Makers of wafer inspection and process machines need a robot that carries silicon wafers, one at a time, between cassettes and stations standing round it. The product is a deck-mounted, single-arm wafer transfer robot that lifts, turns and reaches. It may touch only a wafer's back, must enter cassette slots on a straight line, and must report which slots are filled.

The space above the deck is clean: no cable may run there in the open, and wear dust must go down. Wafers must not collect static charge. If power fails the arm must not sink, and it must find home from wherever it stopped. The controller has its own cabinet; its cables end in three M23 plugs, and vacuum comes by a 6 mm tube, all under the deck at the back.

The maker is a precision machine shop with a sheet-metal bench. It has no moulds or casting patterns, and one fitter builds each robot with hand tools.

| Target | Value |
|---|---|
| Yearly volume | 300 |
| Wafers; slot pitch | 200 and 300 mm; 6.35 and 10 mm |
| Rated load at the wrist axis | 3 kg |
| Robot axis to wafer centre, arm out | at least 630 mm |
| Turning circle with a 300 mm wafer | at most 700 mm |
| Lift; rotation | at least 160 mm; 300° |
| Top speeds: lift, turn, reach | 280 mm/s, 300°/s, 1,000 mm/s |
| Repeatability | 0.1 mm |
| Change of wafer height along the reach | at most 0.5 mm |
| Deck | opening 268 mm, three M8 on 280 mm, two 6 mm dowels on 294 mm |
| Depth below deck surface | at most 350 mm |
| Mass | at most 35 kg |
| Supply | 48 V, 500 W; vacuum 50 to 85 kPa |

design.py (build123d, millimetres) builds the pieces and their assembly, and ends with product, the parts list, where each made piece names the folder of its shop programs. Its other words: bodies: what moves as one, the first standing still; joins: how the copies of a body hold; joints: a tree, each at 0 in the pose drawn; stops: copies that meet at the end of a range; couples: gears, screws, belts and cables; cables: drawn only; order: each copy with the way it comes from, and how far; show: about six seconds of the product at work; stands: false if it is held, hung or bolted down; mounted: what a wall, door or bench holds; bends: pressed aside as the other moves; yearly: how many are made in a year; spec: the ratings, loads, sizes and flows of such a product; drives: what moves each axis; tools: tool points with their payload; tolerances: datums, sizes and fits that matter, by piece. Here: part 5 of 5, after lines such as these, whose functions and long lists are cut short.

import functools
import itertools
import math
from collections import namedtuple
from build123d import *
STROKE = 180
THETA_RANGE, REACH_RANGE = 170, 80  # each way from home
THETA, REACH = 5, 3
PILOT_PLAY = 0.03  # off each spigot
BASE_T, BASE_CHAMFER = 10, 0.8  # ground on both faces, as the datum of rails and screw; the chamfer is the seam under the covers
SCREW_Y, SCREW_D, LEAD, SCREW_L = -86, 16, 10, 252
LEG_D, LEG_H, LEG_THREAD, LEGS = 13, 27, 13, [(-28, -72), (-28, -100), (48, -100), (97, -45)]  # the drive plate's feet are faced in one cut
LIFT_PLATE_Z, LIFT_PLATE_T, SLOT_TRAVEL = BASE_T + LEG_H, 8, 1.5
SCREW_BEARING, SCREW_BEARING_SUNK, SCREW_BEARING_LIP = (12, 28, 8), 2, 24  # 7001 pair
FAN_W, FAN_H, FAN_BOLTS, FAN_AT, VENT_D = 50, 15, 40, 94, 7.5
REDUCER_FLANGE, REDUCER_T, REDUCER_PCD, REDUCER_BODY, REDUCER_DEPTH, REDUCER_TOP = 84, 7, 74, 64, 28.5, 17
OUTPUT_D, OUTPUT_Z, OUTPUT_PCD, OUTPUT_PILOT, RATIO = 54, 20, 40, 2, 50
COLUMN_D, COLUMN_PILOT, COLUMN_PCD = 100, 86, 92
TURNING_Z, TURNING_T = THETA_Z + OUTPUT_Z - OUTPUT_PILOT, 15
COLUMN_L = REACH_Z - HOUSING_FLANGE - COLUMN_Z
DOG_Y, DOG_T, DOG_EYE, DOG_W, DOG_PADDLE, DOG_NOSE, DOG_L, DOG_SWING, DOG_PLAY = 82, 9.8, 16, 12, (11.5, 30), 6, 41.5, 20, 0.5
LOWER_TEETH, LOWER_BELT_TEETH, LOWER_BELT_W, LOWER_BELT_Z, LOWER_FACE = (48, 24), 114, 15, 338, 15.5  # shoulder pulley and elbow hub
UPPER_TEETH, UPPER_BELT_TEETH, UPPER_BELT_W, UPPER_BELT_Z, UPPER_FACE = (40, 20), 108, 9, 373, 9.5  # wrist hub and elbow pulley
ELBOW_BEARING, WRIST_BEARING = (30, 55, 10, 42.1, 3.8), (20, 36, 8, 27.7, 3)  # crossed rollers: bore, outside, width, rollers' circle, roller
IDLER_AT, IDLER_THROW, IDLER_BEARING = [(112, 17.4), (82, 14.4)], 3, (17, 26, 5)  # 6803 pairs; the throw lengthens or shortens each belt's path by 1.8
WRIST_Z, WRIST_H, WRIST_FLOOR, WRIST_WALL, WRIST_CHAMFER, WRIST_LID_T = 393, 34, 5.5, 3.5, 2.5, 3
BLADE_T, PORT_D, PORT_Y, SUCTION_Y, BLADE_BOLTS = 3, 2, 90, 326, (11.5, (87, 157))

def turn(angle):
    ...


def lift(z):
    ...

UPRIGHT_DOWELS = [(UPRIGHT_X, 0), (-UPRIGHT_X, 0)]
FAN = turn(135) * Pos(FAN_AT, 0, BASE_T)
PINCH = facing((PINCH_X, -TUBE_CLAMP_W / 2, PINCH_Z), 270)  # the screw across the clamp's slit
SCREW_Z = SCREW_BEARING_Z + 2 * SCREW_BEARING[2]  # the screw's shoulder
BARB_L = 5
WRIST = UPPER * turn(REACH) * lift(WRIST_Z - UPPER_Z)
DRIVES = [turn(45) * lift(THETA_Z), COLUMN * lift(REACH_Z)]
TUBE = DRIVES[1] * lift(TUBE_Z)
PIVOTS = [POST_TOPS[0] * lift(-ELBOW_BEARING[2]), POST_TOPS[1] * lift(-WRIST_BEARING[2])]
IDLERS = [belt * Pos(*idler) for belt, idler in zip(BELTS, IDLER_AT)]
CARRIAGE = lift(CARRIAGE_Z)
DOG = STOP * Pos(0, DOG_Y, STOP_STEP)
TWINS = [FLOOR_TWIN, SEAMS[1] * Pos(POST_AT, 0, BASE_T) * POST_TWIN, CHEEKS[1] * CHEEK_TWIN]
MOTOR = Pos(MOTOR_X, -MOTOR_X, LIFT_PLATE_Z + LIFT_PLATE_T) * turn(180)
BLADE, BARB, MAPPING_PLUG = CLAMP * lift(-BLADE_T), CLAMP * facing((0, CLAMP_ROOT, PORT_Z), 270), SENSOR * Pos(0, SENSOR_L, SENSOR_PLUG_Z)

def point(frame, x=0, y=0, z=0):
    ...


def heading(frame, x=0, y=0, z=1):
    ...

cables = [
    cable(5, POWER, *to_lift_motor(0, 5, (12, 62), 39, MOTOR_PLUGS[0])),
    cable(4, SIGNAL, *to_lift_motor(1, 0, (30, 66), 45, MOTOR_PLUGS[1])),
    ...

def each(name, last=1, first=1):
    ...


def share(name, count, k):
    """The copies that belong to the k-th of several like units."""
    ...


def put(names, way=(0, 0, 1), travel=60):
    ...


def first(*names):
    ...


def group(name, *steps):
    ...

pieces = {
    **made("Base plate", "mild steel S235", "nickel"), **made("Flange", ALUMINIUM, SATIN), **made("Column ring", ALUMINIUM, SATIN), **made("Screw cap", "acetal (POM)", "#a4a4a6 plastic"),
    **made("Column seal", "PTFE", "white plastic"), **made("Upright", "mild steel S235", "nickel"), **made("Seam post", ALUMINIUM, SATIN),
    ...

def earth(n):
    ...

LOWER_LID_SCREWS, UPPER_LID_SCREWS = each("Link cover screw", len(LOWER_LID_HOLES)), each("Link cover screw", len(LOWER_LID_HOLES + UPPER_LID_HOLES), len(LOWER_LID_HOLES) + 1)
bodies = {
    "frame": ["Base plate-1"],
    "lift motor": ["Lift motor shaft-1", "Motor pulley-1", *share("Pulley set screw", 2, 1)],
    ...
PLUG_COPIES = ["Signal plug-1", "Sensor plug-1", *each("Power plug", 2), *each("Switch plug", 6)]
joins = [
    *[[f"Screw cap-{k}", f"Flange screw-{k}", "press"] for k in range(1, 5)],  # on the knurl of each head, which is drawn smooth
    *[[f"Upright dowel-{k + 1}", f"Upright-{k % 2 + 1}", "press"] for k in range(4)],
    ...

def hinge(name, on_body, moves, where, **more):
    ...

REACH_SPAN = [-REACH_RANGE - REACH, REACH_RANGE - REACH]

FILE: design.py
joints = [
    {"name": "lift", "type": "slide", "on": "frame", "moves": "carriage", "at": point(CARRIAGE), "axis": [0, 0, 1], "range": [0, STROKE]},
    hinge("theta", "carriage", "column", DRIVES[0] * lift(REDUCER_TOP), range=[-THETA_RANGE - THETA, THETA_RANGE - THETA]),
    hinge("reach", "column", "lower link", DRIVES[1] * lift(REDUCER_TOP), range=REACH_SPAN),
    hinge("elbow", "lower link", "upper link", PIVOTS[0] * lift(ELBOW_BEARING[2] / 2), axis=[0, 0, -1], range=[2 * a for a in REACH_SPAN]),
    hinge("wrist", "upper link", "wrist", PIVOTS[1] * lift(WRIST_BEARING[2] / 2), range=REACH_SPAN),
    hinge("lift screw", "frame", "lift screw", Pos(0, SCREW_Y, SCREW_Z)), hinge("lift motor", "frame", "lift motor", MOTOR),
    hinge("theta rotor", "carriage", "theta rotor", DRIVES[0]), hinge("reach rotor", "column", "reach rotor", DRIVES[1]),
    hinge("stop dog", "carriage", "stop dog", DOG * lift(DOG_T / 2), range=[-DOG_SWING, DOG_SWING]),
    hinge("lower idler", "lower link", "lower idler", IDLERS[0] * lift(IDLER_BEARING[2])), hinge("upper idler", "upper link", "upper idler", IDLERS[1] * lift(IDLER_BEARING[2])), hinge("fan", "frame", "fan", FAN * lift(FAN_H / 2)),
]
couples = [
    {"follows": "lift screw", "drive": "lift", "ratio": -360 / LEAD, "between": ["Ball screw-1", "Ball nut-1"], "unit": True},
    {"follows": "lift motor", "drive": "lift screw", "ratio": 1, "between": ["Motor pulley-1", "Screw pulley-1"], "belt": "Lift belt-1"},
    {"follows": "theta rotor", "drive": "theta", "ratio": -RATIO, "between": ["Reducer input shaft-1", "Reducer output-1"], "unit": True},
    {"follows": "reach rotor", "drive": "reach", "ratio": -RATIO, "between": ["Reducer input shaft-2", "Reducer output-2"], "unit": True},
    # Each arm belt rides in its link and rolls round a pulley that is fast to the body before it, so each joint turns against the one before.
    {"follows": "elbow", "drive": "reach", "ratio": LOWER_TEETH[0] / LOWER_TEETH[1], "between": ["Elbow hub-1", "Shoulder pulley-1"], "belt": "Lower arm belt-1"},
    {"follows": "wrist", "drive": "elbow", "ratio": UPPER_TEETH[1] / UPPER_TEETH[0], "between": ["Wrist hub-1", "Elbow pulley-1"], "belt": "Upper arm belt-1"},
]

UNDER, PLUS_X, MINUS_X, PLUS_Y, MINUS_Y = (0, 0, -1), (1, 0, 0), (-1, 0, 0), (0, 1, 0), (0, -1, 0)
ACROSS = (PLUS_X, MINUS_X)


def toward(angle):
    return heading(turn(angle), 1, 0, 0)


def rings(name, k):
    return [f"{name} inner ring-{k}", f"{name} outer ring-{k}"]


def earth_steps(n, way=(0, 0, 1)):
    return [put(name, way) for name in earth(n)]


def twin_steps(k):
    return [put(names, heading(TWINS[k])) for names in (*share("Twin clamp", 2, k), share("Twin clamp screw", 2, k))]


def drive_steps(k, *tube):
    n = k + 1
    return [group(f"end plate {n}", first(f"Drive end plate-{n}"), put(f"Encoder reader-{n}"), put(share("Reader screw", 2, k), UNDER),
                  put([f"Motor plug-{n}", f"Encoder plug-{n}"], UNDER), put(share("Drive plug screw", 2, k), UNDER), *earth_steps(k + 2, UNDER)),
            group(f"drive {n}", first(f"Drive housing-{n}"), put(f"Clocking dowel-{n + 1}", UNDER), put([f"Reducer housing-{n}", f"Reducer output-{n}", f"Reducer input shaft-{n}"]), put(share("Reducer screw", 12, k)),
                  put(f"Rotor hub-{n}", UNDER), put([f"Motor stator-{n}", f"Motor rotor-{n}"], UNDER), put(f"Encoder ring-{n}", UNDER), put(share("Rotor screw", 6, k), UNDER),
                  put(f"@end plate {n}", UNDER), put(share("End plate screw", 4, k), UNDER), *tube)]


def idler_group(k):
    return group(f"idler {k + 1}", first(f"Idler roller-{k + 1}"), put(rings("Idler", 2 * k + 2), UNDER), put(rings("Idler", 2 * k + 1), UNDER), put(f"Tensioner stud-{k + 1}", UNDER))


def guide_steps(k, cheek_steps, upright_steps):
    """One side of the lift, built lying on its upright, so that a straight driver reaches the blocks' screws. The cheek's shoulder is pressed against the blocks while these are tightened."""
    n, out, inward = k + 1, ACROSS[k], ACROSS[1 - k]
    return [group(f"cheek {n}", first(f"Carriage cheek-{n}"), put(f"Lift buffer-{2 * k + 1}", UNDER), put(f"Lift buffer-{2 * k + 2}"), *cheek_steps),
            group(f"guide {n}", first(f"Upright-{n}"), put(f"Upright dowel-{n}", UNDER), put(f"Upright dowel-{n + 2}"), *upright_steps,
                  put([f"Lift rail-{n}", *share("Rail block", 2, k)], inward), put(share("Rail screw", 5, k), out), put(f"@cheek {n}", inward), put(share("Block screw", 4, k), inward))]


def cover_steps(name, k):
    return [put(f"{name}-1", toward(315 + 180 * k), 260), put(share("Cover strap", 2, k), ACROSS[k]), put(share("Strap screw", 4, k), ACROSS[k]),
            put(share("Cover screw", 3, 2 * k), toward(45 + 180 * k)), put(share("Cover screw", 3, 2 * k + 1), toward(225 + 180 * k))]


# The cables are drawn in and plugged as each drive and link goes on, before its clamp, saddle and cover; they stand in no step
order = [
    *drive_steps(0, put("Cable liner-1", travel=110), put("Liner set screw-1", toward(45))),
    group("shoulder hub", first("Shoulder hub-1"), put("Reach stop pin-1"), put(rings("Tube bearing", 1))),
    group("tube clamp", first("Tube clamp-1"), put("Clocking dowel-4")),
    *drive_steps(1, put("@shoulder hub"), put("Shoulder tube-1", travel=150), put("Shoulder sleeve-1", travel=150),
                 put("@tube clamp", UNDER), put(each("Tube clamp screw", 2), UNDER), put("Pinch screw-1", heading(TUBE * PINCH)),
                 put("Coil pillar-1", UNDER), put("Coil clip-2", UNDER), put("Top clip screw-1", UNDER)),
    group("column tray", first("Column tray-1"), put("Coil clip-1"), put("Foot clip screw-1")),
    group("column", first("Turning plate-1"), put("Theta stop pin-1", UNDER), put("Column-1"), put(each("Column screw", 8), UNDER)),
    *guide_steps(0, [put("Clocking dowel-1")], []),
    *guide_steps(1, [put("Lift flag-1", PLUS_Y), put(each("Flag screw", 2), PLUS_Y)], [put(each("Photoelectric switch", 3), PLUS_Y), put(each("Switch screw", 6), PLUS_Y)]),
    group("lift motor", first("Lift drive plate-1"), put(["Lift motor-1", "Lift motor shaft-1", *each("Lift motor plug", 2)]), put(each("Lift motor screw", 4), UNDER)),
    group("lift belt", first("Screw pulley-1", "Motor pulley-1"), {"put": ["Lift belt-1"], "in_place": "wound"}),  # the endless belt is slipped over the pulleys' flanges
    group("theta stop", first("Theta stop-1"), put(each("Theta stop dowel", 2), UNDER)),
    group("carriage", first("Carriage plate-1"), put("Loop bracket-1", toward(45)), put(each("Bracket screw", 2), toward(45)), put("@theta stop"), put(each("Theta stop screw", 4), UNDER),
          put(each("Switch pillar", 2)), put("Photoelectric switch-4"), put(share("Switch screw", 2, 3))),
    group("lift drive", first("Ball screw-1", "Ball nut-1"), put("@carriage", travel=280), put(each("Ball nut screw", 4), UNDER, 80),
          put("Screw bearing block-1", UNDER), put(rings("Screw bearing", 2), UNDER), put(rings("Screw bearing", 1), UNDER), put("Lock nut-1", UNDER),
          put("@lift motor", UNDER, 180), put(each("Bearing block screw", 4), UNDER),
          put("@lift belt", UNDER), put(["Pulley set screw-1"], MINUS_X, 20), put(["Pulley set screw-3"], MINUS_X, 20), put(["Pulley set screw-2", "Pulley set screw-4"], MINUS_Y, 20)),
    group("board", first("Junction board-1"), put(PLUG_COPIES, MINUS_Y)),
    group("panel", first("Connector panel-1"), put(each("Board standoff", 4), PLUS_Y), put(each("Clinch nut", 2), MINUS_Y),
          put(["Motor socket-1", "Encoder socket-1", "Signal socket-1"], PLUS_Y), put(each("Socket nut", 3), MINUS_Y)),
    group("loop post", first("Seam post-1"), put("Cable clamp-1", toward(225)), put(each("Cable clamp screw", 2), toward(225))),
    group("motor cables' post", first("Seam post-2"), *twin_steps(1)),
    group("flange", first("Flange-1"), put(each("Foam strip", 2), UNDER)),
    idler_group(0), idler_group(1),
    group("lower link", first("Lower link-1"), put("Elbow post-1"), put(each("Elbow post screw", 5), UNDER), put("Arm dowel-2"), put("@idler 1"), put("Tensioner screw-1", UNDER),
          put("Photoelectric switch-5"), put(each("Reach switch screw", 2)), put(["Arm plug-1", "Tube coupler-1"])),
    group("upper link", first("Upper link-1"), put("Wrist post-1"), put(each("Wrist post screw", 5), UNDER), put("@idler 2"), put("Tensioner screw-2", UNDER), put("Cable saddle-1"), *earth_steps(5)),
    group("shoulder pulley", first("Shoulder pulley-1"), put("Clocking dowel-5"), put(each("Reach buffer", 2), UNDER)),
    group("elbow bearing", first("Elbow bush-1"), put(rings("Elbow bearing", 1))),
    # Each belt is looped round its hub, between the flanges, and goes down with it
    group("elbow hub", first("Elbow hub-1"), put("Elbow flange-1", UNDER), put("Arm dowel-1"), put("@elbow bearing"), {"put": ["Lower arm belt-1"], "in_place": "wound"}),
    group("wrist hub", first("Wrist hub-1"), put("Wrist flange-1", UNDER), put("Arm dowel-3"), put(rings("Wrist bearing", 1)), {"put": ["Upper arm belt-1"], "in_place": "wound"}),
    group("blade", first("Blade-1"), put("Channel strip-1", UNDER)),
    group("hand", first("Blade clamp-1"), put("Blade O-ring-1", UNDER), put("Barb fitting-1", heading(BARB)), put("@blade", UNDER), put(each("Blade screw", 4), UNDER), put(each("Levelling screw", 4))),
    group("wrist", first("Wrist box-1"), put(["Mapping sensor-1", "Sensor window-1", "Mapping plug-1"]), put("Sensor screw-1", UNDER), put("Sensor set screw-1", heading(WRIST, 0, -1, 0)), *earth_steps(6),
          put("@hand", heading(WRIST, 0, 1, 0), 80), put(each("Blade clamp screw", 4))),
    first("Base plate-1"), put("@panel", travel=230), put(each("Panel screw", 2), travel=220), *earth_steps(1), *twin_steps(0),
    put(["Vacuum valve-1", "Vacuum switch-1"], MINUS_Y), put(each("Valve screw", 4), PLUS_Y), put("Vacuum inlet-1", PLUS_Y), put("@board", MINUS_Y), put(each("Board screw", 4), MINUS_Y),
    put(["Fan frame-1", "Fan rotor-1"]), put(each("Fan screw", 4)),
    put("@guide 1", travel=320), put(share("Upright screw", 2, 0), UNDER), put("@guide 2", travel=320), put("@lift drive", travel=320), put(each("Cheek screw", 4), travel=240),
    put(share("Upright screw", 2, 1), UNDER), put(each("Drive plate screw", 4), UNDER), put(each("Base plug", 4), UNDER),
    put("@drive 1", travel=320), put(each("Theta drive screw", 8)), put("Stop dog-1", travel=220), put("Dog pivot-1", travel=220), put(each("Theta buffer", 2), travel=220),
    put("@column", travel=220), put(each("Turning plate screw", 12), travel=200), put("@column tray", travel=200), put("@drive 2", travel=130), put("Column cap-1"), put(each("Column cap screw", 8)),
    put("Cable clamp-2", toward(45)), put(each("Loop clamp screw", 2), toward(45)), put("@loop post", toward(45)), *twin_steps(2), put("@motor cables' post", toward(225)),
    put(each("Seam post screw", 4), UNDER),
    put("@flange"), put(each("Flange screw", 4)), put(each("Screw cap", 4)), put("Column seal-1"), put("Column ring-1"), put(each("Ring screw", 4)),
    # Each belt goes on with its idler swung back, 1.8 mm slack, and is tensioned once its hub is in
    put("@lower link"), put(each("Shoulder screw", 12)), put("@shoulder pulley"), put(each("Shoulder pulley screw", 6)), put("@elbow hub"),
    put("Line guard-1"), put("Guard screw-1"), *earth_steps(4), put("Lower link cover-1"), put(LOWER_LID_SCREWS),
    put("@upper link"), put(each("Elbow hub screw", 6)), put("Elbow pulley-1"), put(share("Post top screw", 4, 0)), put("Elbow sleeve-1"), put("@wrist hub"), put("Coil tray-1"),
    put("Wrist bearing cap-1"), put(share("Post top screw", 4, 1)), put("Wrist sleeve-1"), put("Wrist hub cover-1"), put("Upper link cover-1"), put(UPPER_LID_SCREWS),
    put("@wrist"), put(each("Wrist hub screw", 6)), put("Wrist lid-1"), put(each("Wrist lid screw", 2) + each("Tail screw", 2)),
    *cover_steps("Rear cover", 1), put(each("Cover screw", 14, 13), PLUS_Y), *cover_steps("Front cover", 0),
]

# The lift's screw stands square to the rails through the base's ground face and the drive plate's feet; the column's pilot is turned close.
SOLES = [[x + LEG_D / 2 - 2, y, -LEG_H] for x, y in LEGS]
tolerances = {
    "Base plate": {"general": "ISO 2768-mK", "datums": [[0, 0, BASE_T], [*UPRIGHT_DOWELS[0], BASE_T / 2]], "features": [{"at": [0, 0, 0], "place": 0.02}]},
    "Lift drive plate": {"general": "ISO 2768-mK", "datums": [SOLES[0], [0, SCREW_Y, LIFT_PLATE_T - SCREW_BEARING_SUNK / 2]],
                         "features": [{"at": face, "place": 0.02} for face in SOLES[1:] + [[(SCREW_BEARING[1] + SCREW_BEARING_LIP) / 4, SCREW_Y, LIFT_PLATE_T - SCREW_BEARING_SUNK]]]},
    "Turning plate": {"general": "ISO 2768-mK", "features": [{"at": [(COLUMN_PILOT - PILOT_PLAY) / 2, 0, TURNING_T + 1], "size": "h7"}]},
    "Column": {"general": "ISO 2768-mK", "features": [{"at": [COLUMN_PILOT / 2, 0, z], "size": "H7"} for z in (3, COLUMN_L - 3)]}}

product = {
    "name": "Wafer transfer robot, single arm, R-theta-Z",
    "yearly": 300,
    "pieces": pieces, "bodies": bodies, "joins": joins, "joints": joints, "couples": couples,
    "bends": [[buffer, "Stop dog-1"] for buffer in each("Theta buffer", 2)],
    "stops": [{"joint": "lift", "at": 0, "between": ["Lift buffer-1", "Base plate-1"]}, {"joint": "lift", "at": STROKE, "between": ["Lift buffer-2", "Flange-1"]},
              *[{"joint": "stop dog", "at": side * DOG_SWING, "between": ["Stop dog-1", "Theta stop-1"]} for side in (-1, 1)]],
    "drives": [
        {"joint": "lift", "by": ["Lift motor-1", "Lift motor shaft-1"], "rated": 340, "peak": 1000, "speed": 320, "brake": True},
        {"joint": "theta", "by": ["Motor stator-1", "Motor rotor-1"], "rated": 16, "peak": 34, "speed": 340, "brake": False},
        {"joint": "reach", "by": ["Motor stator-2", "Motor rotor-2"], "rated": 16, "peak": 34, "speed": 185, "brake": False}],
    "tools": [{"on": "Wrist lid-1", "at": point(WRIST, 0, 0, WRIST_H), "payload_kg": 3}],  # rated at the wrist axis
    "cables": cables,
    "order": order,
    "tolerances": tolerances,
    "show": [
        {"move": {"lift": 30, "theta": -40}, "seconds": 0.6}, {"move": {"reach": 68}, "seconds": 0.8}, {"move": {"lift": 40}, "seconds": 0.3}, {"move": {"reach": -25}, "seconds": 0.8},
        {"move": {"lift": 170, "theta": 140}, "seconds": 1.2}, {"move": {"reach": 68}, "seconds": 0.8}, {"move": {"lift": 160}, "seconds": 0.3}, {"move": {"reach": 0}, "seconds": 0.7},
        {"move": {"lift": 0, "theta": 0}, "seconds": 1.0}],
    "stands": False, "mounted": ["Flange-1"],
    "spec": {"grams": 30000, "volts": 48, "watts": 500,
             # The flow is suction, and goes on from the barb through the vacuum tube, switch and valve to the inlet
             "flows": [{"of": "air", "bar": 0.85, "in": point(BLADE, 0, SUCTION_Y, BLADE_T - 1), "out": point(BARB, 0, 0, 4 + BARB_L), "bore": 1.5}]},
}
